**Background**

We sell bathroom furniture to flat owners and small hotels. They want a wall-hung vanity unit in a dark wood look, with a matt black vessel basin on top, a tall mixer in our own form, a drawer beneath the basin and an open place for towels. The maker is a mid-sized bathroom firm with joinery, sheet-metal, foundry, moulding, machining and finishing shops, and trade suppliers for ceramics, glass, stone, lighting, hardware and plumbing.

**Goals**

- 3,000 units a year, at a works cost of 300 euros or less.
- The drawer takes bottles 200 mm tall and 20 kg in all, and opens at least 300 mm.
- The open shelf carries 5 kg.
- The spout is at least 100 mm above the basin's rim, and gives no more than 8 litres a minute at 3 bar.
- Other widths will follow, so parts should carry over.

**Constraints**

- Width 1,000 mm within 10 mm, the trade's catalogue step; depth up to 550 mm, handles included.
- At least 250 mm of clear floor height beneath; basin rim 800 to 900 mm above the floor.
- Complete mass up to 55 kg.
- The wall fixing carries 150 kg in all, own weight included, as when someone leans on the basin. Walls are mostly concrete, some hollow brick, with pipes in unknown places.
- Supplies: two angle valves with G3/8 outlets, 80 mm either side of the drain and 550 to 600 mm above the floor; their bodies reach down to 515 mm.
- Drain: 32 mm pipe about 560 mm above the floor; waste thread G1 1/4; water seal at least 50 mm.
- The drawer clears all plumbing by 10 mm.
- The closed mixer holds 16 bar; its spout takes 100 N downward.
- Steam, splashes and household cleaners, every day.

---

## What the wall has to hold

I take 800 N on the basin, 200 N in the drawer and 50 N on the shelf. With 54 kg of unit (530 N) that makes 1,580 N, or 161 kg, 7% above the brief.

The unit hangs from hooks about 400 mm above its lower rear edges, which press on the wall.

- **Load over the basin's middle, drawer shut:** 530 × 250 + 800 × 245 + 200 × 244 + 50 × 232 = 389 N·m, so the hooks pull out with 970 N.
- **Load on the basin's front rim, full drawer open:** about 645 N·m, or 1,610 N.

With the load midway along the basin, the left hook takes nearly half: about 730 N down and 770 N out. On the basin's left front corner, 665/750 of the 800 N falls on that hook, which raises it to about 1,050 N down and 1,100 N out.

One slotted steel rail spans the unit. Its 17 slots let a screw miss a pipe. Four bought hangers, rated 130 kg each, hook over it. Two screws through the lower back rail then keep the unit from being lifted off. Their holes are fixed, so where a pipe lies behind one, the back rail must be drilled elsewhere.

## Choices that set the layout

| Question | Taken | Also weighed | Why it loses |
|---|---|---|---|
| Carcass | 800 and 200 mm modules | One 1,000 mm carcass | Saves a 2 kg side, but no module carries over to other widths |
| Drawer | One deep box, notched around the trap | A low box beneath the trap | Only 97 mm from its floor to 10 mm below the trap; bottles need 200 |
| Hanging | One long rail | A plate for each hook | Each plate must find sound, pipe-free wall at its own spot |
| Board | Melamine-faced MDF | Veneered plywood | About 3 kg lighter, but needs lacquering; the cost aim decides |
| Mixer waterway | Separate turned seat | Hose threads in the casting | Threads would lie 196 mm up a 25 mm wide hollow |

The underside hangs 300 mm above the floor. Carcass and top add 460 mm and the basin 112 mm, so the rim is at 872 mm.

The mixer stands behind the 360 mm deep basin, which leads to a top 462 mm deep. That also covers the drawer front, whose face is 460 mm from the wall.

The top is 22 mm thick. Taken as a point load at mid-span, 900 N gives 900 × 768 / 4 = 173 N·m. Across both plumbing holes 350 mm of board remains, so the stress is about 6 MPa, against some 18 MPa of bending strength for MDF this thick. The real basin spreads its load over a 576 mm long foot.

## A deep drawer around the drain

The notch is 110 mm wide and leaves 23 mm beside and in front of the 64 mm trap. The sides and inner front rise to 252 mm above the underside of the drawer's floor. The backs stop at 153 mm with their edge band, which puts them 502 mm above the room's floor, 13 mm below the valve bodies.

The drawer weighs about 12 kg. With 20 kg inside, the runners carry 32 of their rated 40 kg.

A 782 mm aluminium edge pull hooks over the front. Its lip ends 26 mm beyond the countertop, where fingers reach it. Eight screws in 8 mm holes let the front be set 2 mm each way.

## Mains water in a 32 mm column

The column takes a 25 mm cartridge. Mains pressure stays in the hoses, a turned brass valve seat and the cartridge; the casting sees only mixed water on its way out.

The seat drops in from above onto two ledges. Its tongue and their slot lie 1 mm off centre. Turned half round, the tongue overlaps a ledge by 1.8 mm, so the outlet can only face the spout.

The hoses have tails of different length, so that their hexagons and crimp sleeves pass each other in the column. The lever lifts 25° for flow and swivels 55° each way for temperature. A 6 l/min aerator limits flow.

## Materials and processes

| Pieces | Material | Process at 3,000 a year | What it asks of the shape |
|---|---|---|---|
| Panels | Faced MDF, 650 kg/m³: 16 mm; top 22, drawer floor 12, module back 4 | CNC routing, edge boring, raw edges varnished | Face work from one side, 6 mm inside corners |
| 30 edge bands | ABS, 1 mm | Cut and glued | Square ends |
| Pull | Aluminium 6063-T6, 2 mm | Extruded, mitred, drilled, polished | One even wall |
| Wall rail, clamp washer | S355, 4 and 4.76 mm | Laser cut, rail bent, zinc plated | Stock gauges, holes clear of bends |
| Tap body | Brass CuZn21Si3P | Gravity die cast on a sand core, machined, powder coated | 2° draft from the plane of symmetry |
| Valve seat, retaining nut, shroud | Brass: seat CuZn21Si3P, nut and shroud C360 | Turned; seat and nut also milled | Lead-ins, thread reliefs |
| Lever | Zinc | Pressure die cast, tapped, powder coated | 1.5° draft, hollow open below |

A sand core suits the tap because a steel core could not be drawn from its bent waterway.

Basin, waste, trap, hoses, cartridge, aerator, runners, hangers, shelf supports, seals and fasteners are bought.

## From bare wall to working basin

1. Band the panels, varnish their raw edges and both plumbing holes, and fit hangers and runners to the sides. Join the cabinet with cams and dowels; glue the module around its back.
2. Screw the rail to the wall. Hang and level both modules, connect them, and fit the two safety screws.
3. Screw the top on from below.
4. Feed the hoses up through the tap body and screw them into the seat. Push it home, then add cartridge, nut, shroud and lever. Clamp the mixer through top and rail.
5. Fit the waste to the basin, bed the basin in silicone and connect the trap.
6. Push the assembled drawer onto its runners until the clips latch. Lay in the shelf.

## Check against the brief

| Target | Verdict |
|---|---|
| Width 990 to 1,010 mm | Met: 1,002 |
| Depth up to 550 mm | Met: 488 over the pull |
| Floor clearance 250 mm | Met: 300 |
| Rim 800 to 900 mm | Met: 872 |
| Bottles 200 mm tall | Met: 361 mm under the front rail |
| Drawer 300 mm, 20 kg | Met: 350 mm; 32 of 40 kg used |
| Shelf 5 kg | Met: about 0.1 of some 20 MPa in the board |
| 10 mm to plumbing | Met: 13 at the valves, 23 at the trap |
| Spout 100 mm above rim | Met: 144 |
| Water seal 50 mm | Met: 56 |
| G3/8, G1 1/4, 32 mm pipe | Met |
| Up to 8 l/min | Aerator rated 6; to be tested |
| Closed mixer, 16 bar | To be tested; rests on the bought cartridge |
| Spout 100 N | To be tested at the throat |
| 150 kg on the wall | Missed on hollow brick, until a pull test shows that its anchors hold; not shown on concrete either, as the rail reaches 381 of 355 MPa at its end slot and must change there, and the plugs' rating is unchecked; the hangers take 107 of 130 kg, but the hold of the hanger screws is to be tested |
| Mass 55 kg | Not shown yet: 54 by the sum below, which hangs on the board's density; to be weighed |
| Parts for other widths | Met for the modules; countertop and wall rail change |
| Steam, splashes, cleaners | Not shown: varnished edges and coatings are to be tested, and the bare polished pull needs a protective finish, as alkaline cleaners etch it |
| 300 euros | Not costed yet, which must be done before release; faced board, stock gauges and bought fittings serve it |

**Wall fixing.** If 70 mm of rail shares the bending, the 31 mm end slot leaves 39 mm of it, and a load on the basin's left front corner gives 1,100 × 36 / (39 × 4² / 6) = 381 MPa in the 4 mm rail, over the 355 MPa yield. This counts no help from the washer. The end slots must be shortened, or a stiff plate must bridge them, and the bending be worked out anew. A rail of 2.66 mm would save 1 kg but reach 860 MPa. Over the basin's middle with the drawer shut the stress is about 160 MPa. The 1,050 N is 107 kg, just over what a 100 kg hanger may carry, so the hangers are rated 130 kg, and their hooks have a 4.8 mm throat for the rail. The nearest plug sees up to 1,100 × 86 / 50 = 1,900 N, so hollow brick needs its own anchors, and the nylon plug's rated hold in concrete must be checked against this pull. Hollow brick takes resin anchors in sieve sleeves; a pull test on the wall must show that the one nearest the end hook holds the 1,900 N, since those further along relieve it little.

**Mass.** 0.0526 m³ of faced MDF at 650 kg/m³ is 34.2 kg; the basin adds 10 and the rest 9.4, which makes 53.6 kg. The second inner side, the high drawer box and the full-length rail cost the margin: with board of 750 kg/m³ the unit would weigh 59 kg. The limit allows (55 − 19.4) / 0.0526 = 677 kg/m³, so the board's order must cap its density there. The sum is under 2 kg inside the limit, so a built unit must be weighed, and tests with 1,050 N down and 1,100 N out must show that the hanger holds and that the board holds its screws.

**Brass.** CC754S and C360 are not dezincification-resistant grades. Aggressive water, or a drinking-water approval, calls for others. People drink from this tap, so its body and valve seat are of lead-free, dezincification-resistant CuZn21Si3P, at a higher price. The retaining nut and shroud stay outside the water, and are of C360.

**Moisture.** MDF swells where water gets in, so two coats of polyurethane varnish seal the raw edges and both plumbing holes. The dowel holes stay bare for their glue.

The model that follows shows the plugs for concrete; it doesn't have the anchors for hollow brick. Nor does it have the change to the rail's end slots, or the pull's protective finish. Both of these, the plugs and anchors, the hangers with their screws, and the unit's weight must be proven before we release the unit.

design.py (build123d, millimetres) builds the pieces and their assembly, and ends with product, the parts list, where each made piece names the folder of its shop programs. Its other words: bodies: what moves as one, the first standing still; joins: how the copies of a body hold; joints: a tree, each at 0 in the pose drawn; holds_by: the pair that keeps a setting, or hand, or load; stops: copies that meet at the end of a range; order: each copy with the way it comes from, and how far; show: about six seconds of the product at work; stands: false if it is held, hung or bolted down; mounted: what a wall, door or bench holds; carries: the load of its use; yearly: how many are made in a year; spec: the ratings, loads, sizes and flows of such a product. Part 1 of 2:

FILE: design.py
"""Wall-hung vanity unit: drawer cabinet, open shelf module, countertop, vessel basin and tall mixer."""
from math import cos, radians, sin, tan

from build123d import *


# An edge band is oversize tape, trimmed flush after gluing; it is drawn and cut as trimmed
board, top_t, band = 16, 22, 1
groove_depth, groove_seat, groove_play, band_bevel = 6.5, 6, 0.5, 0.5

# Carcass: y runs from the wall, x from the middle of each module, z from the bottom's underside
# The underside hangs 300 above the floor
height, cabinet_w, cabinet_d, module_w, module_d = 437, 800, 440, 200, 450
top_w, top_d = cabinet_w + module_w, 461
cabinet_half, module_half = cabinet_w / 2 - board, module_w / 2 - board
shelf_z, shelf_rear, shelf_d, shelf_w = 191, -26, 412, 167
support_d, support_head, support_ys = 5, 10, (-66, -426)
support_z = shelf_z - support_d / 2
shelf_peg_d, shelf_peg_h, shelf_peg_x = 3, 5, 7

# Wood screws (diameter, length)
wall_screw, hanger_screw, carcass_screw = (10, 80), (6.3, 30), (4, 30)
box_screw, front_screw, runner_screw, pull_screw = (4, 40), (4, 28), (3.5, 15), (3, 15)

# Flat seals (bore, outside, free thickness); each is fitted at four fifths of its thickness
aerator_washer, port_gasket_t, fitted = (15, 22, 3), 1.5, 0.8
waste_gasket, waste_seal, trap_washer = (42, 63, 2), (41.5, 63, 4), (30, 39, 2)

# O-rings (bore, cord); each cord is squeezed to four fifths, and enters its bore by a lead-in
base_seal, hose_ring, upper_ring, lower_ring = (40, 2.5), (6.5, 1.5), (22.5, 1.5), (21.5, 1.5)
ring_groove_w, ring_gap, base_groove_w, ring_lead, ring_lead_angle = 2, fitted * hose_ring[1], 3.5, 0.4, 30

# Carcass joints on the 32 system
rail_w = 96
dowel_d, dowel_in_face, dowel_in_edge = 8, 11, 24
cam_d, cam_depth, cam_reach, pin_d, pin_hole, pin_thread, pin_bore = 15, 12.5, 34, 6.3, 5, 11, 8
cam_ys, dowel_ys, joint_zs = (-44, -396), (-76, -364), (board / 2, height - board / 2)
cabinet_pins = [(y, z) for z in joint_zs for y in cam_ys] + [(-board / 2, board - cam_ys[0])]
module_dowels = [(y, z) for z in joint_zs for y in dowel_ys]
cabinet_dowels = module_dowels + [(-board / 2, board - dowel_ys[0])]
connector_d, connectors = 5, [(y, z) for y in (-108, -364) for z in (108, 332)]
rail_screws = [(x, -rail_w / 2) for x in (-300, -100, 100, 300)]
module_screws = [(0, -120), (0, -380)]
back_t, back_y, back_notch = 4, -22, (24, 38)

hanger_w, hanger_ys, hanger_zs = 18, (-81, -25), (-72, 18)
hook_w, hook_drop, hook_throat, hook_t, hook_play = 14, 8, 4.8, 3, 4
hook_z = height - board - hanger_zs[1]  # the top board lies on the hanger
hook_inset = board + (hanger_w - hook_w) / 2
hanger_screws = [(y, z) for y in (-37, -69) for z in (4, -28, -60)]
wall_rail_l, wall_rail_h, wall_rail_t, wall_rail_r = top_w - 2 * (hook_inset - hook_play), 90, 4, 6
wall_flange, wall_offset, joggle_angle = 10, 5, 21
joggle_h = wall_offset / tan(radians(joggle_angle))
wall_hole, slot_travel, slot_pitch, slot_count, slot_z, lug_w, lug_h = 11, 20, 58, 17, -40, 20, 8
wall_plug, wall_washer = (7.5, 12, 60), (10.5, 30, 2.5)
wall_screws = [(slot * slot_pitch, hook_z + slot_z) for slot in (-8, -7, 4, 5, 6, 8)]
safety_screws = [(x, 80) for x in (-256, 256)]  # through the back rail, so that the unit can't be lifted off
rail_notch_d, rail_notch_h, rail_rebate, router_r = 15, wall_rail_h + 40, 10, 6

# Drawer front and pull
front_w, front_low, front_h, buffer_t, buffer_z = 796, 3, 431, 3, 395
front_y = -(cabinet_d + band + buffer_t)
pull_l, pull_t, pull_reach, pull_lip, pull_angle, pull_mitre = 782, 2, 36, 11, 55, 45
pull_leg, pull_screws = 22, [(x, -14) for x in range(-320, 321, 160)]

# Drawer box: y runs from its rear face, z from the underside of its bottom
box_half, box_d, box_top, back_top, box_skirt, box_floor, floor_t = 363, 400, 252, 152, 12, 48, 12
box_rear = front_y + box_d
notch_half, notch_d = 55, 256
notch_x = notch_half + board / 2
front_dowel_zs, back_dowel_zs, notch_screw_z = (36, 68, 132, 196, 228), (36, 132), 84
box_dowels = [(board / 2 - box_d, z) for z in front_dowel_zs] + [(-board / 2, z) for z in back_dowel_zs]
back_screw_xs, notch_screw_ys = (130, 280), (-90, -182)
floor_screws = [(s * x, -board / 2, 0) for s in (-1, 1) for x in back_screw_xs]
floor_screws += [(s * notch_x, y, 0) for s in (-1, 1) for y in notch_screw_ys] + [(0, -notch_d - board / 2, 0)]
front_screws = [(x, z) for x in (-288, -96, 96, 288) for z in (36, 228)]
front_hole, front_head = 8, (14, 2.5)  # the front can be set 2 each way before its screws are tightened

# Concealed runners, in the drawer box's y and z
runner_inset, runner_t, runner_ys, stroke = 33, 2, (-382, 18), 350
runner_x = cabinet_half - runner_inset
runner_screws = [(y, 12) for y in (-40, -200, -360)]
rail_side, rail_wall, runner_base, stop_tab = 20, 1.5, -26, 10
hook_pin_d, hook_pin_z, latch_y, clip_t = 6, 20, -345, 6
clip_screws = [(24, -370), (44, -370)]
clip_pilots = [(s * (runner_x - x), y, 0) for s in (-1, 1) for x, y in clip_screws]

# Basin
basin_w, basin_d, basin_h, basin_r, basin_y = 610, 360, 112, 45, -245
basin_wall, basin_lean, basin_foot, basin_cove = 8, 7, 5, 28
basin_floor, basin_fall, basin_outlet, foot_ring_w, waste_hole = 26, 9, 45, 14, 75

# Waste G1 1/4 (ISO 228) and trap for a 32 drain pipe
waste_d, waste_pitch, waste_seat, waste_tail, flange_d = 41.9, 2.309, 12, 60, 63
waste_flange, waste_bore, drain_d, drain_drop = waste_seat + fitted * waste_gasket[2], 34, 32, 140
waste_top = waste_flange + 2
plug_latched, plug_travel = 8, 10  # the plug is pressed past its latch, both to catch and to let go
plug_seal, plug_seal_z = (29, 35, 1.5), waste_top + 4  # a lip that slides into the waste's bore

# Mixer: z runs from its foot
tap_y, tap_w, tap_h, tap_r = -36, 32, 254, 9
tap_draft, lever_draft = 2, 1.5  # draft for the dies
spout_l, spout_angle, spout_tip, spout_root, throat_r = 146, 12, 18, 21, 40
lever_l, lever_low, lever_top, lever_t, lever_wall = 72, 3.8, 28, 3.5, 2
aerator_d, aerator_h, aerator_depth, aerator_way, aerator_shoulder = 24, 9, 7, 16, 3  # M24x1 aerator
cap_d, grub_z = 5, 16
spout = Pos(0, -tap_w / 2, tap_h) * Rot(X=-spout_angle)
mouth = spout * Pos(0, tap_w / 2 - spout_l, -spout_tip)

# Inside the mixer: a 25 cartridge, M8x1 hoses with G3/8 nuts, a 35 tap hole
tap_hole, tap_wall, column_wall, foot_d, foot_t, spigot_d, spigot_h = 35, 3.6, 3.5, 50, 14, 34.5, 4
cartridge_d, cartridge_h, seat_t, stem_w, stem_l = 25, 20, 32, 8, 24
neck_d, rotor_d, rotor_zs, stop_lug, recess_r, recess_h = 15, 18, (10, 17), 10, 11.4, fitted * port_gasket_t
nut_d, nut_h, nut_bore, nut_flats, nut_thread = 27, 6, 16.5, 19, 8
collar_d, collar_h, relief_d, relief_w, fine_pitch, lead_in = 22, 5.5, 20.5, 1.5, 1, 0.6
shroud_r, shroud_h, pivot_rise = 13, 6, 1
seat_z, pivot_z = tap_h - nut_h - cartridge_h, tap_h + pivot_rise
port_d, inlet_x, inlet_y, inlet_depth, outlet_d, outlet_y, outlet_depth = 6, 5.5, 4, 19, 7, -6, 12
inlets = [(-inlet_x, inlet_y), (inlet_x, inlet_y)]
ports = [*inlets, (0, outlet_y)]
hose_d, hose_in, hose_bore, braid_d, hose_z = 8, 11, 4.5, 10, seat_z - seat_t
gland_d, gland_h, hose_ring_z, hose_pitch, sleeve_d, sleeve_l, hose_stems = 9, 3.5, 2, 11.5, 11.5, 14, (3, 33)
hose_seats = [(-hose_pitch / 2, 0), (hose_pitch / 2, 0)]
lower_bore, seat_play, tongue_play, tongue_h, cored_gap, ledge_t = 24, 0.1, 0.2, 4, 15, 5
ledge_gap, gap_d, gap_r, gap_y = 17, 23.6, 7.5, -1  # the slot lies off centre, so that the seat goes home one way only
ledge_z, step_z, bore_z, outlet_z = hose_z + tongue_h, seat_z - 15, tap_h - nut_thread - 2, seat_z - 8.5
seat_grooves = [(cartridge_d, seat_z - 2), (lower_bore, step_z - 4)]  # (bore, height)
peg_d, peg_depth, pegs = 3, 3, [(-7.5, -4.5), (7.5, -4.5)]
stud_d, stud_l, stud_in, studs = 6, 65, 8, [(0, -12.5), (0, 12.5)]
grub_d, grub_l, socket_wall, clamp_d, clamp_t = 4, 6, 2.75, 54, 4.76
lift_angle, swivel_angle = 25, 55
valve_x, valve_z, hose_bow = 80, -205, 166  # each 600 hose lies in a slack bow to an angle valve beside the drain

LEFT, RIGHT, FRONT, REAR, DOWN, UP = (-1, 0, 0), (1, 0, 0), (0, -1, 0), (0, 1, 0), (0, 0, -1), (0, 0, 1)
SIDES = (-1, 1)  # left, right
STANDING = (Align.CENTER, Align.CENTER, Align.MIN)


def facing(way, points):
    """Places on a face that looks this way."""
    return [Plane(point, z_dir=way).location for point in points]


def block(xs, ys, zs, mode=Mode.ADD):
    with Locations((min(xs), min(ys), min(zs))):
        Box(*(abs(b - a) for a, b in (xs, ys, zs)), align=Align.MIN, mode=mode)


def boss(way, points, d, length):
    with Locations(*facing(way, points)):
        Cylinder(d / 2, length, align=STANDING)


def bore(way, points, d, depth):
    with Locations(*facing(way, points)):
        Cylinder(d / 2, depth, align=(Align.CENTER, Align.CENTER, Align.MAX), mode=Mode.SUBTRACT)


def pilot(way, points, screw, through):
    """Pilot holes for a screw that first passes through a piece so thick."""
    d, length = screw
    bore(way, points, round(0.7 * d, 1), length - through + 0.5)


def countersink(way, points, screw, depth):
    d = screw[0]
    with Locations(*facing(way, points)):
        CounterSinkHole(d / 2 + 0.25, d, depth, counter_sink_angle=90)


def revolved(*outline):
    """A round piece from its half section (r, z)."""
    with BuildPart() as piece:
        with BuildSketch(Plane.XZ):
            Polygon(*outline, align=None)
        revolve(axis=Axis.Z)
    return piece.part


def ring(inner, outer, t):
    return revolved((inner / 2, 0), (outer / 2, 0), (outer / 2, t), (inner / 2, t))


def o_ring(inner, cord):
    with BuildPart() as seal:
        Torus((inner + cord) / 2, cord / 2)
    return seal.part


def seal_bore(way, points, d, depth):
    """A bore with a lead-in for an O-ring."""
    with Locations(*facing(way, points)):
        add(revolved((0, -depth), (d / 2, -depth), (d / 2, -ring_lead / tan(radians(ring_lead_angle))),
                     (d / 2 + ring_lead, 0), (0, 0)), mode=Mode.SUBTRACT)


def on_seal(seal):
    """From the face that a seal lies on to the face that squeezes it."""
    return Pos(0, 0, fitted * seal[2])


# Drawer cabinet

def side_panel(side, depth, dowels, inner):
    """The wall rail passes through a notch in an inner side, and ends in a blind rebate in an outer one."""
    inward = (-side, 0, 0)
    with BuildPart() as panel:
        block((0, side * board), (-depth, 0), (0, height))
        bore(inward, [(0, y, z) for y, z in dowels], dowel_d, dowel_in_face + 1)
        bore(inward, [(0, y, hook_z + z) for y, z in hanger_screws], pin_hole, hanger_screw[1] - hanger_w + 1)
        with BuildSketch(Plane.YZ), Locations((0, hook_z - wall_rail_h / 2)):
            RectangleRounded(2 * rail_notch_d, rail_notch_h, router_r)
        extrude(amount=side * (board if inner else rail_rebate), mode=Mode.SUBTRACT)
        if inner:
            bore(inward, [(0, y, z) for y, z in connectors], connector_d, board)
    return panel.part


def cabinet_side(side):
    inward = (-side, 0, 0)
    with BuildPart() as panel:
        add(side_panel(side, cabinet_d, cabinet_dowels, inner=side > 0))
        bore(inward, [(0, y, z) for y, z in cabinet_pins], pin_hole, pin_thread + 1)
        pilot(inward, [(0, box_rear + y, box_floor + z) for y, z in runner_screws], runner_screw, runner_t)
    return panel.part


def make_cabinet_left_side():
    return cabinet_side(-1)


def make_cabinet_right_side():
    return cabinet_side(1)


def cam_places(count):
    return [(s * (cabinet_half - cam_reach), y, 0) for s in SIDES for y in cam_ys[:count]]


def cross_panel(depth, count):
    """A board between the cabinet's sides, with so many cams and dowels at each end."""
    with BuildPart() as panel:
        block((-cabinet_half, cabinet_half), (-depth, 0), (0, board))
        bore(DOWN, cam_places(count), cam_d, cam_depth)
        for s in SIDES:
            bore((s, 0, 0), [(s * cabinet_half, y, board / 2) for y in cam_ys[:count]], pin_bore, cam_reach)
            bore((s, 0, 0), [(s * cabinet_half, y, board / 2) for y in dowel_ys[:count]], dowel_d, dowel_in_edge + 1)
    return panel.part


def make_cabinet_bottom():
    return cross_panel(cabinet_d, 2)


def make_back_rail():
    with BuildPart() as rail:
        add(cross_panel(rail_w, 1))
        bore(DOWN, [(x, board - z, 0) for x, z in safety_screws], wall_plug[1] + 1, board)
    return rail.part


def make_front_rail():
    with BuildPart() as rail:
        add(cross_panel(rail_w, 1))
        countersink(DOWN, [(x, y, 0) for x, y in rail_screws], carcass_screw, board)
    return rail.part


def make_tap_rail():
    with BuildPart() as rail:
        add(make_front_rail())
        bore(DOWN, [(0, tap_y, 0)], tap_hole, board)
    return rail.part


def make_countertop():
    cabinet_x, module_x = -module_w / 2, cabinet_w / 2
    with BuildPart() as top:
        block((-top_w / 2, top_w / 2), (-top_d, -band), (0, top_t))
        bore(DOWN, [(cabinet_x, tap_y, 0)], tap_hole, top_t)
        bore(DOWN, [(cabinet_x, basin_y, 0)], waste_hole, top_t)
        pilot(DOWN, [(cabinet_x + x, row, 0) for x, y in rail_screws for row in (y, -cabinet_d - y)], carcass_screw, board)
        pilot(DOWN, [(module_x + x, y, 0) for x, y in module_screws], carcass_screw, board)
    return top.part


# Shelf module

def module_side(side):
    with BuildPart() as panel:
        add(side_panel(side, module_d, module_dowels, inner=side < 0))
        bore((-side, 0, 0), [(0, y, support_z) for y in support_ys], support_d, 11)
        with BuildSketch(Plane.YZ), Locations((back_y, height / 2)):
            SlotCenterToCenter(height - 2 * (board - groove_depth), back_t + groove_play, rotation=90)
        extrude(amount=side * groove_depth, mode=Mode.SUBTRACT)
    return panel.part


def make_module_left_side():
    return module_side(-1)


def make_module_right_side():
    return module_side(1)


def module_panel(grooved_z):
    with BuildPart() as panel:
        block((-module_half, module_half), (-module_d, 0), (0, board))
        with Locations((0, back_y, grooved_z)):
            Box(module_w, back_t + groove_play, 2 * groove_depth, mode=Mode.SUBTRACT)
        for s in SIDES:
            bore((s, 0, 0), [(s * module_half, y, board / 2) for y in dowel_ys], dowel_d, dowel_in_edge + 1)
    return panel.part


def make_module_bottom():
    return module_panel(board)


def make_module_top():
    with BuildPart() as panel:
        add(module_panel(0))
        countersink(DOWN, [(x, y, 0) for x, y in module_screws], carcass_screw, board)
    return panel.part


def make_module_back():
    w, h = 2 * (module_half + groove_seat), height - 2 * (board - groove_seat)
    with BuildPart() as back:
        with BuildSketch(Plane.XZ):
            Rectangle(w, h)
            with Locations(*[(s * w / 2, h / 2) for s in SIDES]):  # the hooks pass here
                RectangleRounded(2 * back_notch[0], 2 * back_notch[1], router_r, mode=Mode.SUBTRACT)
        extrude(amount=back_t / 2, both=True)
    return back.part


def make_shelf():
    with BuildPart() as shelf:
        block((-shelf_w / 2, shelf_w / 2), (-shelf_d, 0), (0, board))
        bore(DOWN, [(s * (module_half - shelf_peg_x), y - shelf_rear, 0) for s in SIDES for y in support_ys],
             shelf_peg_d + 1, shelf_peg_h + 1)
    return shelf.part


# Drawer

def make_drawer_front():
    with BuildPart() as front:
        block((band - front_w / 2, front_w / 2 - band), (-board, 0), (front_low + band, front_h - band))
        pilot(REAR, [(x, 0, box_floor + z) for x, z in front_screws], front_screw, board)
        pilot(REAR, [(x, 0, front_h + z) for x, z in pull_screws], pull_screw, pull_t)
    return front.part


def drawer_side(side):
    with BuildPart() as panel:
        block((0, side * board), (-box_d, 0), (-box_skirt, box_top))
        block((0, side * groove_depth), (-box_d, 0), (-groove_play, floor_t), Mode.SUBTRACT)
        bore((-side, 0, 0), [(0, y, z) for y, z in box_dowels], dowel_d, dowel_in_face + 1)
    return panel.part


def make_drawer_left_side():
    return drawer_side(-1)


def make_drawer_right_side():
    return drawer_side(1)


def make_drawer_inner_front():
    with BuildPart() as panel:
        block((-box_half, box_half), (0, board), (-box_skirt, box_top))
        block((-box_half, box_half), (board - groove_depth, board), (-groove_play, floor_t), Mode.SUBTRACT)
        bore(REAR, [(x, board, z) for x, z in front_screws], front_hole, board)
        for s in SIDES:
            bore((s, 0, 0), [(s * box_half, board / 2, z) for z in front_dowel_zs], dowel_d, dowel_in_edge + 1)
    return panel.part


def drawer_back(side):
    with BuildPart() as panel:
        block((side * notch_half, side * box_half), (-board, 0), (floor_t, back_top))
        bore((side, 0, 0), [(side * box_half, -board / 2, z) for z in back_dowel_zs], dowel_d, dowel_in_edge + 1)
        bore(REAR, [(side * runner_x, 0, hook_pin_z)], hook_pin_d, 11)
        countersink(REAR, [(side * notch_x, 0, notch_screw_z)], box_screw, board)
        pilot(DOWN, [(side * x, -board / 2, floor_t) for x in back_screw_xs], box_screw, floor_t)
    return panel.part


def make_drawer_left_back():
    return drawer_back(-1)


def make_drawer_right_back():
    return drawer_back(1)


def make_drawer_bottom():
    with BuildPart() as panel:
        with BuildSketch():
            Rectangle(2 * (box_half + groove_seat), box_d - board + groove_seat, align=(Align.CENTER, Align.MAX))
            RectangleRounded(2 * notch_half, 2 * notch_d, router_r, mode=Mode.SUBTRACT)
        extrude(amount=floor_t)
        countersink(DOWN, floor_screws, box_screw, floor_t)
        pilot(DOWN, clip_pilots, runner_screw, clip_t)
    return panel.part


def make_notch_side():
    with BuildPart() as panel:
        block((-board / 2, board / 2), (-notch_d, -board), (floor_t, back_top))
        pilot(REAR, [(0, -board, notch_screw_z)], box_screw, board)
        pilot(FRONT, [(0, -notch_d, notch_screw_z)], box_screw, board)
        pilot(DOWN, [(0, y, floor_t) for y in notch_screw_ys], box_screw, floor_t)
    return panel.part


def make_notch_end():
    with BuildPart() as panel:
        block((-notch_half - board, notch_half + board), (0, board), (floor_t, back_top))
        countersink(FRONT, [(s * notch_x, 0, notch_screw_z) for s in SIDES], box_screw, board)
        pilot(DOWN, [(0, board / 2, floor_t)], box_screw, floor_t)
    return panel.part


def pull_section():
    """A leg behind the drawer front, a plate over its top edge, and a lip that slopes down."""
    with BuildSketch() as section:
        with BuildLine():
            Polyline((0, -pull_leg), (0, 0), (-pull_reach, 0))
            lip = PolarLine((-pull_reach, 0), pull_lip, 180 + pull_angle)
            tip = PolarLine(lip @ 1, pull_t, 90 + pull_angle)
            knee = (-pull_reach - pull_t * tan(radians(pull_angle / 2)), pull_t)
            Polyline(tip @ 1, knee, (pull_t, pull_t), (pull_t, -pull_leg), (0, -pull_leg))
        make_face()
        fillet(section.vertices().sort_by_distance((0, 0, 0))[1:], 0.8)
    return section.sketch


def make_pull():
    with BuildPart() as pull:
        extrude(Plane.YZ * pull_section(), pull_l / 2, both=True)
        for s in SIDES:
            mitre = (-s * cos(radians(pull_mitre)), sin(radians(pull_mitre)), 0)
            split(bisect_by=Plane((s * pull_l / 2, 0, 0), z_dir=mitre))
        countersink(REAR, [(x, pull_t, z) for x, z in pull_screws], pull_screw, pull_t)
    return pull.part


# Edge bands

def edge_band(length, width):
    with BuildPart() as strip:
        block((-length / 2, length / 2), (-band, 0), (-width / 2, width / 2))
        chamfer(strip.edges().filter_by(Axis.X).group_by(Axis.Y)[0], band_bevel)
    return strip.part


def make_top_front_band():
    return edge_band(top_w + 2 * band, top_t)


def make_top_rear_band():
    return make_top_front_band()


def make_top_end_band():
    return edge_band(top_d - band, top_t)


def make_side_band():
    return edge_band(height + band, board)


def make_cabinet_foot_band():
    return edge_band(cabinet_d, board)


def make_module_foot_band():
    return edge_band(module_d, board)


def make_cabinet_band():
    return edge_band(2 * cabinet_half, board)


def make_module_band():
    return edge_band(2 * module_half, board)


def make_shelf_band():
    return edge_band(shelf_w, board)


def make_drawer_long_band():
    return edge_band(front_w, board)


def make_drawer_end_band():
    return edge_band(front_h - front_low - 2 * band, board)


def make_box_side_band():
    return edge_band(box_d, board)


def make_box_front_band():
    return edge_band(2 * box_half, board)


def make_box_back_band():
    return edge_band(box_half - notch_half, board)


def make_notch_side_band():
    return edge_band(notch_d - board, board)


def make_notch_end_band():
    return edge_band(2 * (notch_half + board), board)

# Wall rail and hangers

def rail_lugs():
    """Stops on the rail's top edge, one at each side of the two middle hooks; their slopes lead the hooks in."""
    x, inner = cabinet_w - top_w / 2, hook_inset + hook_w + hook_play
    with BuildSketch() as lugs:
        with Locations(*[(x + s * (inner + lug_w / 2), lug_h / 2) for s in SIDES]):
            Rectangle(lug_w, lug_h)
        chamfer(lugs.vertices().group_by(Axis.Y)[-1], lug_h / 2)
    return lugs.sketch


def rail_slots():
    with BuildSketch() as slots, GridLocations(slot_pitch, 0, slot_count, 1):
        SlotCenterToCenter(slot_travel, wall_hole)
    return slots.sketch

def make_wall_rail():
    """Its upper flange stands off the wall; the origin is level with its top edge."""
    web_y = -wall_rail_t / 2
    flange_y = web_y - wall_offset
    with BuildPart() as rail:
        with BuildLine(Plane.YZ):
            FilletPolyline((flange_y, 0), (flange_y, -wall_flange), (web_y, -wall_flange - joggle_h),
                           (web_y, -wall_rail_h), radius=wall_rail_r + wall_rail_t / 2)
        with BuildSketch(), Locations((0, flange_y)):
            Rectangle(wall_rail_l, wall_rail_t)
        sweep()
        extrude(Plane.XZ.offset(wall_offset) * rail_lugs(), wall_rail_t)
        extrude(Plane.XZ * Pos(0, slot_z) * rail_slots(), wall_rail_t, mode=Mode.SUBTRACT)
    return rail.part


def make_hanger():
    """The origin is on the wall, level with the hook's throat."""
    hook_xs = (-hook_w / 2, hook_w / 2)
    with BuildPart() as hanger:
        block((-hanger_w / 2, hanger_w / 2), hanger_ys, hanger_zs)
        fillet(hanger.edges().filter_by(Axis.X), 3)
        block(hook_xs, (hanger_ys[1], hook_t - wall_offset), (-hook_drop, 12))
        block(hook_xs, (-wall_offset - hook_throat, -wall_offset), (-hook_drop, 0), Mode.SUBTRACT)
        boss(FRONT, [(0, hanger_ys[0], z / 2) for z in hanger_zs], 8, 3)  # depth and height screws
        for s in SIDES:
            countersink((s, 0, 0), [(s * hanger_w / 2, y, z) for y, z in hanger_screws], hanger_screw, hanger_w)
    return hanger.part


# Runners: middle rail, rollers and soft-close spring are inside the bought unit

def make_fixed_rail(side):
    inset, face = rail_wall + 0.1, side * (runner_inset - runner_t)
    with BuildPart() as rail:
        block((inset - rail_side / 2, rail_side / 2 - inset), runner_ys, (inset - rail_side, -inset))
        block((-runner_t / 2, runner_t / 2), runner_ys, (runner_base, -inset))
        block((0, face), runner_ys, (runner_base, runner_base + runner_t))
        block((face, side * runner_inset), runner_ys, (runner_base, 22))
        block((-2.5, 2.5), (-stroke, stop_tab + 1), (-2 * inset, 0), Mode.SUBTRACT)  # track of the stop tab
        countersink((-side, 0, 0), [(face, y, z) for y, z in runner_screws], runner_screw, runner_t)
    return rail.part


def make_running_rail():
    half = rail_side / 2
    with BuildPart() as rail:
        block((-half, half), runner_ys, (-rail_side, 0))
        block((rail_wall - half, half - rail_wall), runner_ys, (rail_wall - rail_side, -rail_wall), Mode.SUBTRACT)
        block((-runner_t, runner_t), runner_ys, (-rail_side, -half), Mode.SUBTRACT)
        block((-2, 2), (0, stop_tab), (-2 * rail_wall, 0))
        block((-hook_pin_d, hook_pin_d), (0, runner_t), (0, hook_pin_z + hook_pin_d))  # its pin holds the drawer's back down
        boss(FRONT, [(0, 0, hook_pin_z)], hook_pin_d - 0.2, 9)
        for s in SIDES:  # notches for the clip
            block((s * (half - 1), s * half), (latch_y - 0.1, latch_y + 9), (-clip_t - 0.5, 0), Mode.SUBTRACT)
    return rail.part


def make_release_clip(side):
    """A barb on a spring arm, with a finger tab; the origin is on the rail's axis at the barb."""
    with BuildPart() as clip:
        with BuildSketch():
            Polygon((10.2, -39), (52, -39), (52, -11), (16, -11), (16, -33), (12.7, -33), (12.7, 7), (30, 7),
                    (30, 10), (10.2, 10), (10.2, 8), (9.2, 2), (9.2, 0), (10.2, 0), align=None)
        extrude(amount=-clip_t)
        countersink(DOWN, [(x, y - latch_y, -clip_t) for x, y in clip_screws], runner_screw, clip_t)
        if side > 0:
            mirror(about=Plane.YZ, mode=Mode.REPLACE)
    return clip.part


# Basin, waste and trap

def make_basin():
    def plan(z, inset):
        with BuildSketch(Plane.XY.offset(z)) as outline:
            RectangleRounded(basin_w - 2 * inset, basin_d - 2 * inset, max(basin_r - inset, 2))
        return outline.sketch

    def fall(z, inset):
        """The floor's slope, from its edge at this height down to the outlet."""
        with BuildPart() as slope:
            with BuildSketch(Plane.XY.offset(z - basin_fall), mode=Mode.PRIVATE) as sump:
                RectangleRounded(72, 72, 34)
            loft([sump.sketch, plan(z, inset)])
        return slope.part

    ring_inset, under = basin_lean + 10, basin_floor - basin_wall
    with BuildPart() as bowl:
        loft([plan(basin_floor, basin_wall + basin_lean), plan(basin_h, basin_wall)])
        fillet(bowl.edges().group_by(Axis.Z)[0], basin_cove)
        add(fall(basin_floor, basin_wall + basin_lean + basin_cove + 2))
    with BuildPart() as hollow:  # between the foot ring and the outlet's boss
        extrude(plan(0, ring_inset + foot_ring_w), under)
        add(fall(under, ring_inset), mode=Mode.SUBTRACT)
        bore(DOWN, [(0, 0, 0)], waste_hole + foot_ring_w, under)
    with BuildPart() as basin:
        loft([plan(basin_foot, basin_lean), plan(basin_h, 0)])
        fillet(basin.edges().group_by(Axis.Z)[0], 5)
        extrude(plan(0, ring_inset), basin_foot)
        add([bowl.part, hollow.part], mode=Mode.SUBTRACT)
        fillet(basin.edges().group_by(Axis.Z)[-1], 3)
        bore(UP, [(0, 0, basin_floor)], flange_d + 3, basin_floor - waste_seat)
        bore(DOWN, [(0, 0, 0)], basin_outlet, waste_seat)
    return basin.part


def make_waste_body():
    r, inner = waste_d / 2, waste_bore / 2
    with BuildPart() as body:
        add(revolved((inner, -waste_tail), (r, -waste_tail), (r, waste_flange), (flange_d / 2, waste_flange),
                     (flange_d / 2, waste_top), (inner + 1, waste_top), (inner, waste_top - 2)))
        add(revolved((0, -28), (7, -28), (7, 2), (4, 2), (4, -12), (5.5, -12), (5.5, -26), (0, -26)))  # latch housing
        block((-18, 18), (-1.5, 1.5), (-32, -27))
    return body.part


def make_waste_plug():
    under, rim = waste_top + plug_travel, flange_d / 2 - 0.5
    hub, hub_z = plug_seal[0] / 2 + 1, plug_seal_z - 1
    with BuildPart() as plug:
        with BuildSketch(Plane.XZ):
            with BuildLine():
                Polyline((0, under + 6), (0, -15), (5.4, -15), (5.4, -12), (3.9, -12), (3.9, hub_z), (hub, hub_z),
                         (hub, under), (rim, under), (rim, under + 2))
                TangentArc((0, under + 6), (rim, under + 2), tangent=(1, 0))
            make_face()
        revolve(axis=Axis.Z)
        with Locations((0, 0, plug_seal_z)):
            add(ring(*plug_seal), mode=Mode.SUBTRACT)
    return plug.part


def make_waste_nut():
    with BuildPart() as nut:
        add(make_hex_nut(waste_d, 50, 12))
        add(ring(waste_d, flange_d, 3))
    return nut.part


def make_trap():
    """A bottle trap: the dip tube ends 56 below the outlet's weir."""
    with BuildPart() as trap:  # union nut and cup are drawn in one with it, and its pipe ends at the wall
        add(revolved((0, -230), (26, -230), (32, -224), (32, -116), (19, -106), (19, -6), (26, -6), (26, 14), (0, 14)))
        boss(REAR, [(0, 0, -drain_drop)], drain_d, -basin_y)
        add(revolved((0, -227), (25, -227), (29, -223), (29, -118), (17, -118), (17, -210), (15, -210), (15, 0),
                     (waste_d / 2, 0), (waste_d / 2, 14), (0, 14)), mode=Mode.SUBTRACT)
        bore(REAR, [(0, -basin_y, -drain_drop)], drain_d - 4, -basin_y - 22)
    return trap.part


# Mixer

def crown(form):
    """The outer edges of a half form's top."""
    edges = [edge for face in form.faces() if face.normal_at().Z > 0.9 for edge in face.edges()]
    return [edge for edge in edges if edges.count(edge) == 1 and edge.center().X > 1]


def tap_form(inset=0):
    """Column and spout, drafted both ways from their plane of symmetry."""
    half = tap_w / 2
    nose, chin = [(spout * Pos(0, -spout_l, z)).position for z in (0, -spout_tip)]
    throat = (-half, tap_h - spout_root)
    with BuildPart() as form:
        with BuildSketch(Plane.YZ) as profile:
            Polygon((half, 1), (half, tap_h), (-half, tap_h), (nose.Y, nose.Z), (chin.Y, chin.Z), throat, (-half, 1), align=None)
            fillet(profile.vertices().sort_by_distance((*throat, 0))[0], throat_r)
            fillet(profile.vertices().sort_by_distance((-half, tap_h, 0))[0], 20)
            if inset:
                offset(amount=-inset, kind=Kind.INTERSECTION)
        extrude(amount=half - inset, taper=tap_draft)
        flank = form.faces().sort_by(Axis.X)[-1].edges().sort_by(Axis.Z)[1:]
        fillet([edge for edge in flank if edge not in crown(form)], tap_r - inset)
        fillet(crown(form), 1.5)
        mirror(about=Plane.YZ)
    return form.part


def tap_outside(stock=0):
    """The form on its round foot, whose spigot centres it in the tap hole; with so much machining stock below."""
    spigot, low = spigot_d / 2 + stock, -spigot_h - stock
    with BuildPart() as outside:
        add(tap_form())
        add(revolved((0, low), (spigot, low), (spigot, -1.5 * stock), (foot_d / 2, -stock), (foot_d / 2, foot_t - 2),
                     (tap_w / 2 - 1, foot_t), (0, foot_t)))
        fillet(outside.edges().filter_by_position(Axis.Z, foot_t - 1.5, foot_t), 2)
    return outside.part


def column_core():
    """The hollow for the hoses; it leaves a lug for each stud, and two ledges for the valve seat."""
    w = tap_w - 2 * column_wall
    with BuildPart() as core:
        with BuildSketch(Plane.XY.offset(-foot_t)):
            RectangleRounded(w, w, tap_r - column_wall)
        extrude(amount=foot_t + ledge_z - ledge_t)
        with BuildSketch(Plane.XY.offset(ledge_z - ledge_t)), Locations((0, gap_y)):
            RectangleRounded(w, cored_gap, 3)
        extrude(amount=ledge_t + 2)
        bore(UP, [(x, y, 2 * stud_in) for x, y in studs], stud_d + 4, 2 * stud_in + foot_t)
    return core.part


def spout_core():
    """The waterway: from a window between the valve seat's O-rings up the throat, along the spout and out of the mouth."""
    front, sill, lintel = -tap_w / 2, outlet_z - 4.5, outlet_z + 4
    with BuildPart() as core:
        block((-tap_w, tap_w), (-2 * spout_l, front + 3), (lintel, 2 * tap_h))
        bore(DOWN, [(0, 0, lintel)], cartridge_d + 6, tap_h)
        with BuildSketch(Plane.YZ):
            Polygon((outlet_y, sill), (outlet_y, lintel), (front + 3, lintel), (front, lintel + 4),
                    (-tap_w, lintel + 4), (-tap_w, sill), align=None)
        extrude(amount=outlet_d / 2 + 2, both=True)
        add(tap_form(tap_wall), mode=Mode.INTERSECT)
        with Locations(mouth):
            Box(tap_w, tap_w, aerator_depth + aerator_shoulder, align=STANDING, mode=Mode.SUBTRACT)
            Cylinder(aerator_way / 2, 2 * (aerator_depth + aerator_shoulder + 1))
    return core.part


def ledge_slot(inset=0):
    """The slot that is milled between the ledges, true to the bores; its front flat lies further out than its rear one."""
    with BuildSketch() as slot:
        with Locations(Rot(Z=90)):
            Circle(gap_d / 2 - inset)
        with Locations((0, gap_y)):
            Rectangle(2 * gap_d, ledge_gap - 2 * inset, mode=Mode.INTERSECT)
        fillet(slot.vertices(), gap_r - inset)
    return slot.sketch


def make_tap_body():
    groove_d = sum(base_seal)
    with BuildPart() as body:
        add(tap_outside())
        add([column_core(), spout_core()], mode=Mode.SUBTRACT)
        bore(UP, [(0, 0, tap_h)], nut_d, nut_thread)
        bore(UP, [(0, 0, tap_h)], nut_d - fine_pitch, tap_h - bore_z)
        seal_bore(UP, [(0, 0, bore_z)], cartridge_d, bore_z - step_z)
        seal_bore(UP, [(0, 0, step_z)], lower_bore, step_z - ledge_z)
        extrude(Pos(0, 0, ledge_z) * ledge_slot(), -ledge_t, mode=Mode.SUBTRACT)
        add(ring(groove_d - base_groove_w, groove_d + base_groove_w, fitted * base_seal[1]), mode=Mode.SUBTRACT)
        for d, depth in ((stud_d, stud_in + 2), (stud_d - 1, stud_in + 4)):
            bore(DOWN, [(x, y, -spigot_h) for x, y in studs], d, spigot_h + depth)
        with Locations(mouth):
            Hole(aerator_d / 2, aerator_depth)
    return body.part


def make_valve_seat():
    """It takes the hoses below and the cartridge above; its one-sided tongue between the body's ledges holds its outlet toward the spout."""
    upper, lower = (cartridge_d - seat_play) / 2, (lower_bore - seat_play) / 2
    with BuildPart() as seat:
        add(revolved((0, ledge_z), (lower, ledge_z), (lower, step_z + 0.5), (upper, step_z + 2), (upper, seat_z), (0, seat_z)))
        for d, z in seat_grooves:
            with Locations((0, 0, z - ring_groove_w / 2)):
                add(ring(d - 2 * ring_gap, d, ring_groove_w), mode=Mode.SUBTRACT)
        extrude(Pos(0, 0, ledge_z) * ledge_slot(tongue_play), -tongue_h)
        end = seat.faces().sort_by(Axis.Z)[0]
        chamfer(end.edges(), ring_lead, angle=90 - ring_lead_angle, reference=end)
        seal_bore(DOWN, [(x, y, hose_z) for x, y in hose_seats], gland_d, gland_h)
        for d, depth in ((hose_d, hose_in + 2), (hose_d - fine_pitch, hose_in + 5)):
            bore(DOWN, [(x, y, hose_z) for x, y in hose_seats], d, depth)
        bore(UP, [(x, y, seat_z) for x, y in inlets], port_d, inlet_depth)
        bore(UP, [(x, y, seat_z) for x, y in pegs], peg_d, peg_depth)
        bore(UP, [(0, outlet_y, seat_z)], outlet_d, outlet_depth)
        bore(FRONT, [(0, -cartridge_d / 2, outlet_z)], port_d, cartridge_d / 2 + outlet_y)
    return seat.part


def lever_face(below=0):
    """The lever's sloping top, or a plane so far below it; the lever's origin is the stem's pivot."""
    return Plane(Pos(0, 0, lever_top - below) * Rot(X=-spout_angle))


def lever_casting():
    over = Plane.XY.offset(50)
    w = tap_w + 2 * (over.origin.Z - lever_top) * tan(radians(lever_draft))
    with BuildPart() as hollow:
        with BuildSketch():
            RectangleRounded(tap_w - 2 * lever_wall, tap_w - 2 * lever_wall, tap_r - lever_wall)
        extrude(amount=over.origin.Z, taper=lever_draft)
        split(bisect_by=lever_face(lever_t), keep=Keep.BOTTOM)
        with BuildSketch(Plane.XY.offset(10)), Locations((0, (socket_wall - grub_l) / 2)):  # boss for the stem
            RectangleRounded(stem_w + 2 * socket_wall, stem_w + socket_wall + grub_l, 2)
        extrude(amount=lever_top, taper=-lever_draft, mode=Mode.SUBTRACT)
        fillet(hollow.faces().sort_by(Axis.Z)[-1].edges(), 0.8)
    with BuildPart() as lever:
        with BuildSketch(over), Locations((0, tap_r - lever_l / 2)):
            RectangleRounded(w, lever_l + 2 * tap_r, tap_r)
        extrude(amount=-over.origin.Z, taper=lever_draft)
        with BuildSketch(lever_face().location * Plane.YZ.location):  # the blade thickens toward the hub
            with BuildLine():
                Polyline((-tap_r, -7), (0, -7), (0, 1), (-2 * lever_l, 1), (-2 * lever_l, -lever_t), (-40, -lever_t))
                TangentArc((-40, -lever_t), (-tap_r, -7), tangent=(1, 0))
            make_face()
        extrude(amount=tap_w, both=True, mode=Mode.INTERSECT)
        with BuildSketch(over):
            RectangleRounded(w, w, tap_r)
        extrude(amount=-over.origin.Z, taper=lever_draft)
        split(bisect_by=lever_face(), keep=Keep.BOTTOM)
        fillet(lever.faces().filter_by(lever_face()).sort_by(SortBy.AREA)[-1].edges(), 1)
        split(bisect_by=Plane(Pos(0, 0, lever_low) * Rot(X=spout_angle)))  # room to tilt
        add(hollow.part, mode=Mode.SUBTRACT)
        with BuildSketch(Plane.XY.offset(stem_l)):
            RectangleRounded(stem_w, stem_w, 0.5)
        extrude(amount=-stem_l, taper=-0.7, mode=Mode.SUBTRACT)
    return lever.part


def make_lever():
    with BuildPart() as lever:
        add(lever_casting())
        bore(FRONT, [(0, -tap_w / 2, grub_z)], cap_d, 2 * lever_wall)
        bore(FRONT, [(0, -tap_w / 2, grub_z)], grub_d, tap_w / 2)
    return lever.part


def make_cartridge_nut():
    r, collar, top = nut_d / 2, collar_d / 2, nut_h + collar_h
    with BuildPart() as nut:
        add(revolved((nut_bore / 2, 0), (r - lead_in, 0), (r, lead_in), (r, nut_h - lead_in), (r - lead_in, nut_h),
                     (relief_d / 2, nut_h), (relief_d / 2, nut_h + relief_w), (collar, nut_h + relief_w), (collar, top - lead_in),
                     (collar - lead_in, top), (nut_bore / 2, top)))
        for s in SIDES:
            block((s * nut_flats / 2, s * r), (-r, r), (nut_h, top), Mode.SUBTRACT)
    return nut.part


def make_shroud():
    with BuildPart() as shroud:
        with BuildSketch(Plane.XZ):
            with Locations((collar_d / 2, 0)):
                Rectangle(shroud_r, shroud_h, align=Align.MIN)
            with Locations((0, pivot_rise)):
                Circle(shroud_r, mode=Mode.INTERSECT)
        revolve(axis=Axis.Z)
    return shroud.part


# Cartridge: the ceramic discs that open, mix and shut its three ports stay undrawn inside the bought unit

def stop_sector(radius, half_angle):
    with BuildPart() as sector:
        with BuildSketch(Plane.XZ.rotated((0, 0, 90 - half_angle))), Locations((radius, rotor_zs[1])):
            Rectangle(4, 4, align=Align.MAX)
        revolve(axis=Axis.Z, revolution_arc=2 * half_angle)
    return sector.part


def make_cartridge_gasket():
    with BuildPart() as gasket:
        with BuildSketch(Plane.XY.offset(recess_h)):
            Circle(recess_r)
            with Locations(*ports):
                Circle(port_d / 2, mode=Mode.SUBTRACT)
            with Locations(*pegs):
                Circle(peg_d / 2, mode=Mode.SUBTRACT)
        extrude(amount=-port_gasket_t)
    return gasket.part


def make_cartridge_housing():
    """Its rim stands on the seat and so sets the gasket's squeeze."""
    r, (low, high) = cartridge_d / 2 - 0.1, rotor_zs
    with BuildPart() as housing:
        add(revolved((0, recess_h), (recess_r, recess_h), (recess_r, 0), (r, 0), (r, cartridge_h), (neck_d / 2, cartridge_h),
                     (neck_d / 2, high), (rotor_d / 2, high), (rotor_d / 2, low), (0, low)))
        add(stop_sector(rotor_d / 2 + 2, swivel_angle + stop_lug), mode=Mode.SUBTRACT)
        bore(DOWN, [(x, y, 0) for x, y in ports], port_d, low - 4)
        boss(DOWN, [(x, y, recess_h) for x, y in pegs], peg_d - 0.3, peg_depth + 0.5)
    return housing.part


def make_cartridge_swivel():
    pin_z, (low, high) = pivot_z - seat_z, rotor_zs
    with BuildPart() as swivel:
        boss(DOWN, [(0, 0, high)], rotor_d - 0.1, high - low - 0.05)
        boss(UP, [(0, 0, high)], neck_d - 0.1, pin_z + 3 - high)
        add(stop_sector(rotor_d / 2 + 1.8, stop_lug))
        for angle in (0, lift_angle / 2, lift_angle):  # the slot's ends stop the stem
            with Locations(Pos(0, 0, pin_z) * Rot(X=-angle)):
                Box(stem_w, stem_w, neck_d, mode=Mode.SUBTRACT)
        bore(RIGHT, [(neck_d / 2, 0, pin_z)], peg_d, neck_d)
    return swivel.part


def make_cartridge_stem():
    half = stem_w / 2 - 0.05
    with BuildPart() as stem:
        block((-half, half), (-half, half), (-5, stem_l))
        fillet(stem.edges().filter_by(Axis.Z), 0.6)
        Cylinder(peg_d / 2 - 0.05, neck_d - 1, rotation=(0, 90, 0))
    return stem.part


def hose_end(side):
    return side * (valve_x - hose_pitch / 2), 0, valve_z - hose_z


def make_hose(side):
    """An M8x1 tail above, a G3/8 union nut below; one tail is long, so that the hexagons and crimp sleeves pass each other."""
    (x, _, z), bow = hose_end(side), side * (hose_bow - hose_pitch / 2)
    hexagon_z = -hose_stems[side > 0] - 5
    with BuildPart() as hose:
        with BuildLine(Plane.XZ) as run:
            FilletPolyline((0, hexagon_z), (0, z + 130), (bow, z + 130), (bow, z + 70), (x, z + 70), (x, z + 14), radius=28)
        with BuildSketch(Plane.XY.offset(hexagon_z)):
            Circle(braid_d / 2)
            Circle(hose_bore / 2, mode=Mode.SUBTRACT)
        sweep(path=run.wire())
        with Locations((0, 0, hexagon_z)):
            add([ring(hose_bore, hose_d, hose_in - hexagon_z), make_hex_nut(hose_bore, 10, 5)])
        add([Pos(0, 0, -2) * ring(hose_bore, gland_d + 2, 2), ring(hose_bore, gland_d - 0.2, 1)])  # shoulder and pilot
        with Locations((0, 0, hose_ring_z - ring_groove_w / 2)):
            add(ring(gland_d - 2 * ring_gap, gland_d, ring_groove_w), mode=Mode.SUBTRACT)
        with Locations((0, 0, hexagon_z - sleeve_l), (x, 0, z + 14)):
            add(ring(hose_bore, sleeve_d, sleeve_l))
        with Locations((x, 0, z)):
            add(make_hex_nut(hose_bore, 19, 14))
        bore(DOWN, [(x, 0, z)], 16.66, 9)
    return hose.part


def make_clamp_washer():
    with BuildPart() as washer:
        with BuildSketch() as horseshoe:
            Circle(clamp_d / 2)
            with Locations((clamp_d / 2 - hose_pitch / 2, 0)):  # it slides on past the hoses
                SlotCenterToCenter(clamp_d, braid_d + 1, mode=Mode.SUBTRACT)
            fillet(horseshoe.vertices().group_by(Axis.X)[-1], 2)
        extrude(amount=clamp_t)
        bore(DOWN, [(x, y, 0) for x, y in studs], stud_d + 0.6, clamp_t)
    return washer.part


# Fasteners

def make_hex_nut(d, flats, h):
    with BuildPart() as nut:
        with BuildSketch():
            RegularPolygon(flats / 2, 6, major_radius=False)
            Circle(d / 2, mode=Mode.SUBTRACT)
        extrude(amount=h)
    return nut.part


def make_lock_nut():
    with BuildPart() as nut:
        add([make_hex_nut(stud_d, 10, 5.2), ring(stud_d, 9, 7)])
    return nut.part


def make_coach_screw(d, length):
    with BuildPart() as screw:
        add([make_hex_nut(d, 17, 7), revolved((0, -length), (0.3, -length), (d / 2, d - length), (d / 2, 7), (0, 7))])
    return screw.part


def make_lever_cap():
    """A soft plug whose barb springs out behind the lever's wall."""
    r = cap_d / 2
    return revolved((0, -3.6), (r - 0.4, -3.6), (r + 0.4, -2.3), (r, -2.3), (r, 0), (3.25, 0), (3.25, 0.4), (2, 0.8), (0, 0.8))


def make_wood_screw(d, length):
    return revolved((0, -length), (0.15, -length), (d / 2, 1.2 * d - length), (d / 2, -d / 2), (d, 0), (0, 0))


def make_headed(d, length, head_d, head_h):
    return revolved((0, -length), (d / 2, -length), (d / 2, 0), (head_d / 2, 0), (head_d / 2, head_h / 2), (head_d / 3, head_h), (0, head_h))


def make_rod(d, length):
    return revolved((0, -length), (d / 2, -length), (d / 2, 0), (0, 0))


def make_cam_pin():
    return revolved((0, -pin_thread), (pin_d / 2, -pin_thread), (pin_d / 2, 0), (3.75, 0), (3.75, cam_reach - 9),
                    (1.75, cam_reach - 9), (1.75, cam_reach - 2), (3.25, cam_reach - 2), (3.25, cam_reach + 1), (0, cam_reach + 1))

def make_cam():
    """Turned home: its fork lies behind the head of the pin, which comes from +x."""
    with BuildPart() as cam:
        Cylinder(cam_d / 2 - 0.05, cam_depth, align=STANDING)
        block((-2, 2), (-3.4, 3.4), (4.5, cam_depth), Mode.SUBTRACT)
        block((0, cam_d), (-1.75, 1.75), (board / 2 - 1.75, cam_depth), Mode.SUBTRACT)
        block((-4, 4), (-0.6, 0.6), (0, 2), Mode.SUBTRACT)
    return cam.part


def make_connector_sleeve():
    r = connector_d / 2 - 0.05
    return revolved((0, -10), (2, -10), (2, -27), (r, -27), (r, 0), (4.5, 0), (4, 2), (0, 2))

def make_shelf_support():
    with BuildPart() as support:
        boss(LEFT, [(0, 0, -1.5)], support_head, shelf_peg_x + 2)
        split(bisect_by=Plane.XY.offset(support_d / 2), keep=Keep.BOTTOM)
        boss(UP, [(-shelf_peg_x, 0, support_d / 2)], shelf_peg_d, shelf_peg_h)  # it keeps the shelf from sliding out
        boss(RIGHT, [(0, 0, 0)], support_d, 10)
        with Locations(Plane.YZ), PolarLocations(support_d / 2, 4):  # ribs that bite 0.2 into the board
            Box(0.4, 0.8, 10, align=STANDING)
    return support.part


def on_both_sides(half, points):
    """Places (y, z) on the left and then the right inner face, looking inward."""
    return [place for s in SIDES for place in facing((-s, 0, 0), [(s * half, y, z) for y, z in points])]


def outward(x):
    """Turns a piece's +x toward the nearer side."""
    return Rot(Z=0 if x > 0 else 180)


unit = Pos(top_w / 2, 0, band)
cabinet = Pos(cabinet_w / 2, 0, band)
module = Pos(cabinet_w + module_w / 2, 0, band)
wall_fixings = [(unit * Pos(x, 0, z) * Rot(X=90), wall_rail_t) for x, z in wall_screws]  # (place on the wall, grip)
wall_fixings += [(cabinet * Pos(x, 0, z) * Rot(X=90), board) for x, z in safety_screws]
counter = unit * Pos(0, 0, height)
tap_rail = cabinet * Pos(0, 0, height - board)
front_rail = cabinet * Pos(0, -cabinet_d, height - board) * Rot(Z=180)
back_rail = cabinet * Pos(0, 0, board) * Rot(Z=180) * Rot(X=-90)
drawer = cabinet * Pos(0, box_rear, box_floor)
fascia = cabinet * Pos(0, front_y, 0)
sink = cabinet * Pos(0, basin_y, height + top_t)
under_sink = sink * Rot(X=180)
trap_inlet = sink * Pos(0, 0, -waste_tail - fitted * trap_washer[2])
tap = cabinet * Pos(0, tap_y, height + top_t)
aerator_top = tap * mouth * Pos(0, 0, aerator_depth - fitted * aerator_washer[2])
pivot = tap * Pos(0, 0, pivot_z)

if __name__ == "__main__":
    dowel, hanger = make_rod(dowel_d - 0.1, dowel_in_face + dowel_in_edge), make_hanger()
    side_band, notch_side = make_side_band(), make_notch_side()
    proud, on_top, beneath, lengthwise = Pos(0, 0, dowel_in_edge), Rot(X=-90), Rot(X=90), Rot(Z=90)
    carcasses = [(cabinet, cabinet_half, cabinet_d), (module, module_half, module_d)]
    cross_panels = [(cabinet, 2), (tap_rail, 1), (front_rail, 1), (back_rail, 1)]
    assembly = Compound(children=[
        cabinet * Pos(-cabinet_half, 0, 0) * make_cabinet_left_side(),  # Cabinet left side-1
        cabinet * Pos(cabinet_half, 0, 0) * make_cabinet_right_side(),  # Cabinet right side-1
        cabinet * make_cabinet_bottom(),  # Cabinet bottom-1
        tap_rail * make_tap_rail(),  # Tap rail-1
        front_rail * make_front_rail(),  # Front rail-1
        back_rail * make_back_rail(),  # Back rail-1
        module * Pos(-module_half, 0, 0) * make_module_left_side(),  # Module left side-1
        module * Pos(module_half, 0, 0) * make_module_right_side(),  # Module right side-1
        module * make_module_bottom(),  # Module bottom-1
        module * Pos(0, 0, height - board) * make_module_top(),  # Module top-1
        module * Pos(0, back_y, height / 2) * make_module_back(),  # Module back-1
        module * Pos(0, shelf_rear, shelf_z) * make_shelf(),  # Shelf-1
        counter * make_countertop(),  # Countertop-1

        fascia * make_drawer_front(),  # Drawer front-1
        fascia * Pos(0, 0, front_h) * make_pull(),  # Pull-1
        drawer * Pos(-box_half, 0, 0) * make_drawer_left_side(),  # Drawer left side-1
        drawer * Pos(box_half, 0, 0) * make_drawer_right_side(),  # Drawer right side-1
        drawer * Pos(0, -box_d, 0) * make_drawer_inner_front(),  # Drawer inner front-1
        drawer * make_drawer_left_back(),  # Drawer left back-1
        drawer * make_drawer_right_back(),  # Drawer right back-1
        drawer * make_drawer_bottom(),  # Drawer bottom-1
        *[drawer * Pos(s * notch_x, 0, 0) * notch_side for s in SIDES],  # Notch side
        drawer * Pos(0, -notch_d - board, 0) * make_notch_end(),  # Notch end-1

        counter * Pos(0, -top_d, top_t / 2) * make_top_front_band(),  # Top front band-1
        counter * Pos(0, -band, top_t / 2) * Rot(Z=180) * make_top_rear_band(),  # Top rear band-1
        *[counter * Pos(s * top_w / 2, -(top_d + band) / 2, top_t / 2) * Rot(Z=s * 90) * make_top_end_band() for s in SIDES],  # Top end band
        *[at * Pos(s * (half + board / 2), -depth, (height - band) / 2) * Rot(Y=90) * side_band for at, half, depth in carcasses for s in SIDES],  # Side band
        *[cabinet * Pos(0, -cabinet_d, z) * make_cabinet_band() for z in joint_zs],  # Cabinet band
        back_rail * Pos(0, -rail_w, board / 2) * make_cabinet_band(),  # Cabinet band-3
        *[cabinet * Pos(s * (cabinet_half + board / 2), -cabinet_d / 2, 0) * lengthwise * beneath * make_cabinet_foot_band() for s in SIDES],  # Cabinet foot band
        *[module * Pos(s * (module_half + board / 2), -module_d / 2, 0) * lengthwise * beneath * make_module_foot_band() for s in SIDES],  # Module foot band
        *[module * Pos(0, -module_d, z) * make_module_band() for z in joint_zs],  # Module band
        module * Pos(0, shelf_rear - shelf_d, shelf_z + board / 2) * make_shelf_band(),  # Shelf band-1
        *[fascia * Pos(0, -board / 2, z) * Rot(X=turn) * make_drawer_long_band() for z, turn in ((front_low + band, 90), (front_h - band, -90))],  # Drawer long band
        *[fascia * Pos(s * (front_w / 2 - band), -board / 2, (front_low + front_h) / 2) * Rot(90, 0, s * 90) * make_drawer_end_band() for s in SIDES],  # Drawer end band
        *[drawer * Pos(s * (box_half + board / 2), -box_d / 2, box_top) * lengthwise * on_top * make_box_side_band() for s in SIDES],  # Box side band
        drawer * Pos(0, board / 2 - box_d, box_top) * on_top * make_box_front_band(),  # Box front band-1
        *[drawer * Pos(s * (box_half + notch_half) / 2, -board / 2, back_top) * on_top * make_box_back_band() for s in SIDES],  # Box back band
        *[drawer * Pos(s * notch_x, -(notch_d + board) / 2, back_top) * lengthwise * on_top * make_notch_side_band() for s in SIDES],  # Notch side band
        drawer * Pos(0, -notch_d - board / 2, back_top) * on_top * make_notch_end_band(),  # Notch end band-1

        unit * Pos(0, 0, hook_z) * make_wall_rail(),  # Wall rail-1
        *[at * Rot(X=180) * ring(*wall_plug) for at, _ in wall_fixings],  # Wall plug
        *[at * Pos(0, 0, grip) * ring(*wall_washer) for at, grip in wall_fixings],  # Wall washer
        *[at * Pos(0, 0, grip + wall_washer[2]) * make_coach_screw(*wall_screw) for at, grip in wall_fixings],  # Wall screw
        *[at * Pos(s * (half - hanger_w / 2), 0, hook_z) * hanger for at, half, _ in carcasses for s in SIDES],  # Hanger
        drawer * Pos(-runner_x, 0, 0) * make_fixed_rail(-1),  # Left fixed rail-1
        drawer * Pos(runner_x, 0, 0) * make_fixed_rail(1),  # Right fixed rail-1
        *[drawer * Pos(s * runner_x, 0, 0) * make_running_rail() for s in SIDES],  # Running rail
        drawer * Pos(-runner_x, latch_y, 0) * make_release_clip(-1),  # Left clip-1
        drawer * Pos(runner_x, latch_y, 0) * make_release_clip(1),  # Right clip-1
        *[fascia * Pos(s * (cabinet_half + board / 2), 0, buffer_z) * Rot(X=90) * make_rod(8, buffer_t) for s in SIDES],  # Buffer
        *[module * Pos(s * module_half, y, support_z) * outward(s) * make_shelf_support() for s in SIDES for y in support_ys],  # Shelf support

        *[cabinet * p * make_cam_pin() for p in on_both_sides(cabinet_half, cabinet_pins)],  # Cam pin
        *[at * Pos(p) * outward(p[0]) * make_cam() for at, count in cross_panels for p in cam_places(count)],  # Cam
        *[cabinet * p * proud * dowel for p in on_both_sides(cabinet_half, cabinet_dowels)],  # Dowel
        *[module * p * proud * dowel for p in on_both_sides(module_half, module_dowels)],  # Dowel
        *[drawer * p * proud * dowel for p in on_both_sides(box_half, box_dowels)],  # Dowel
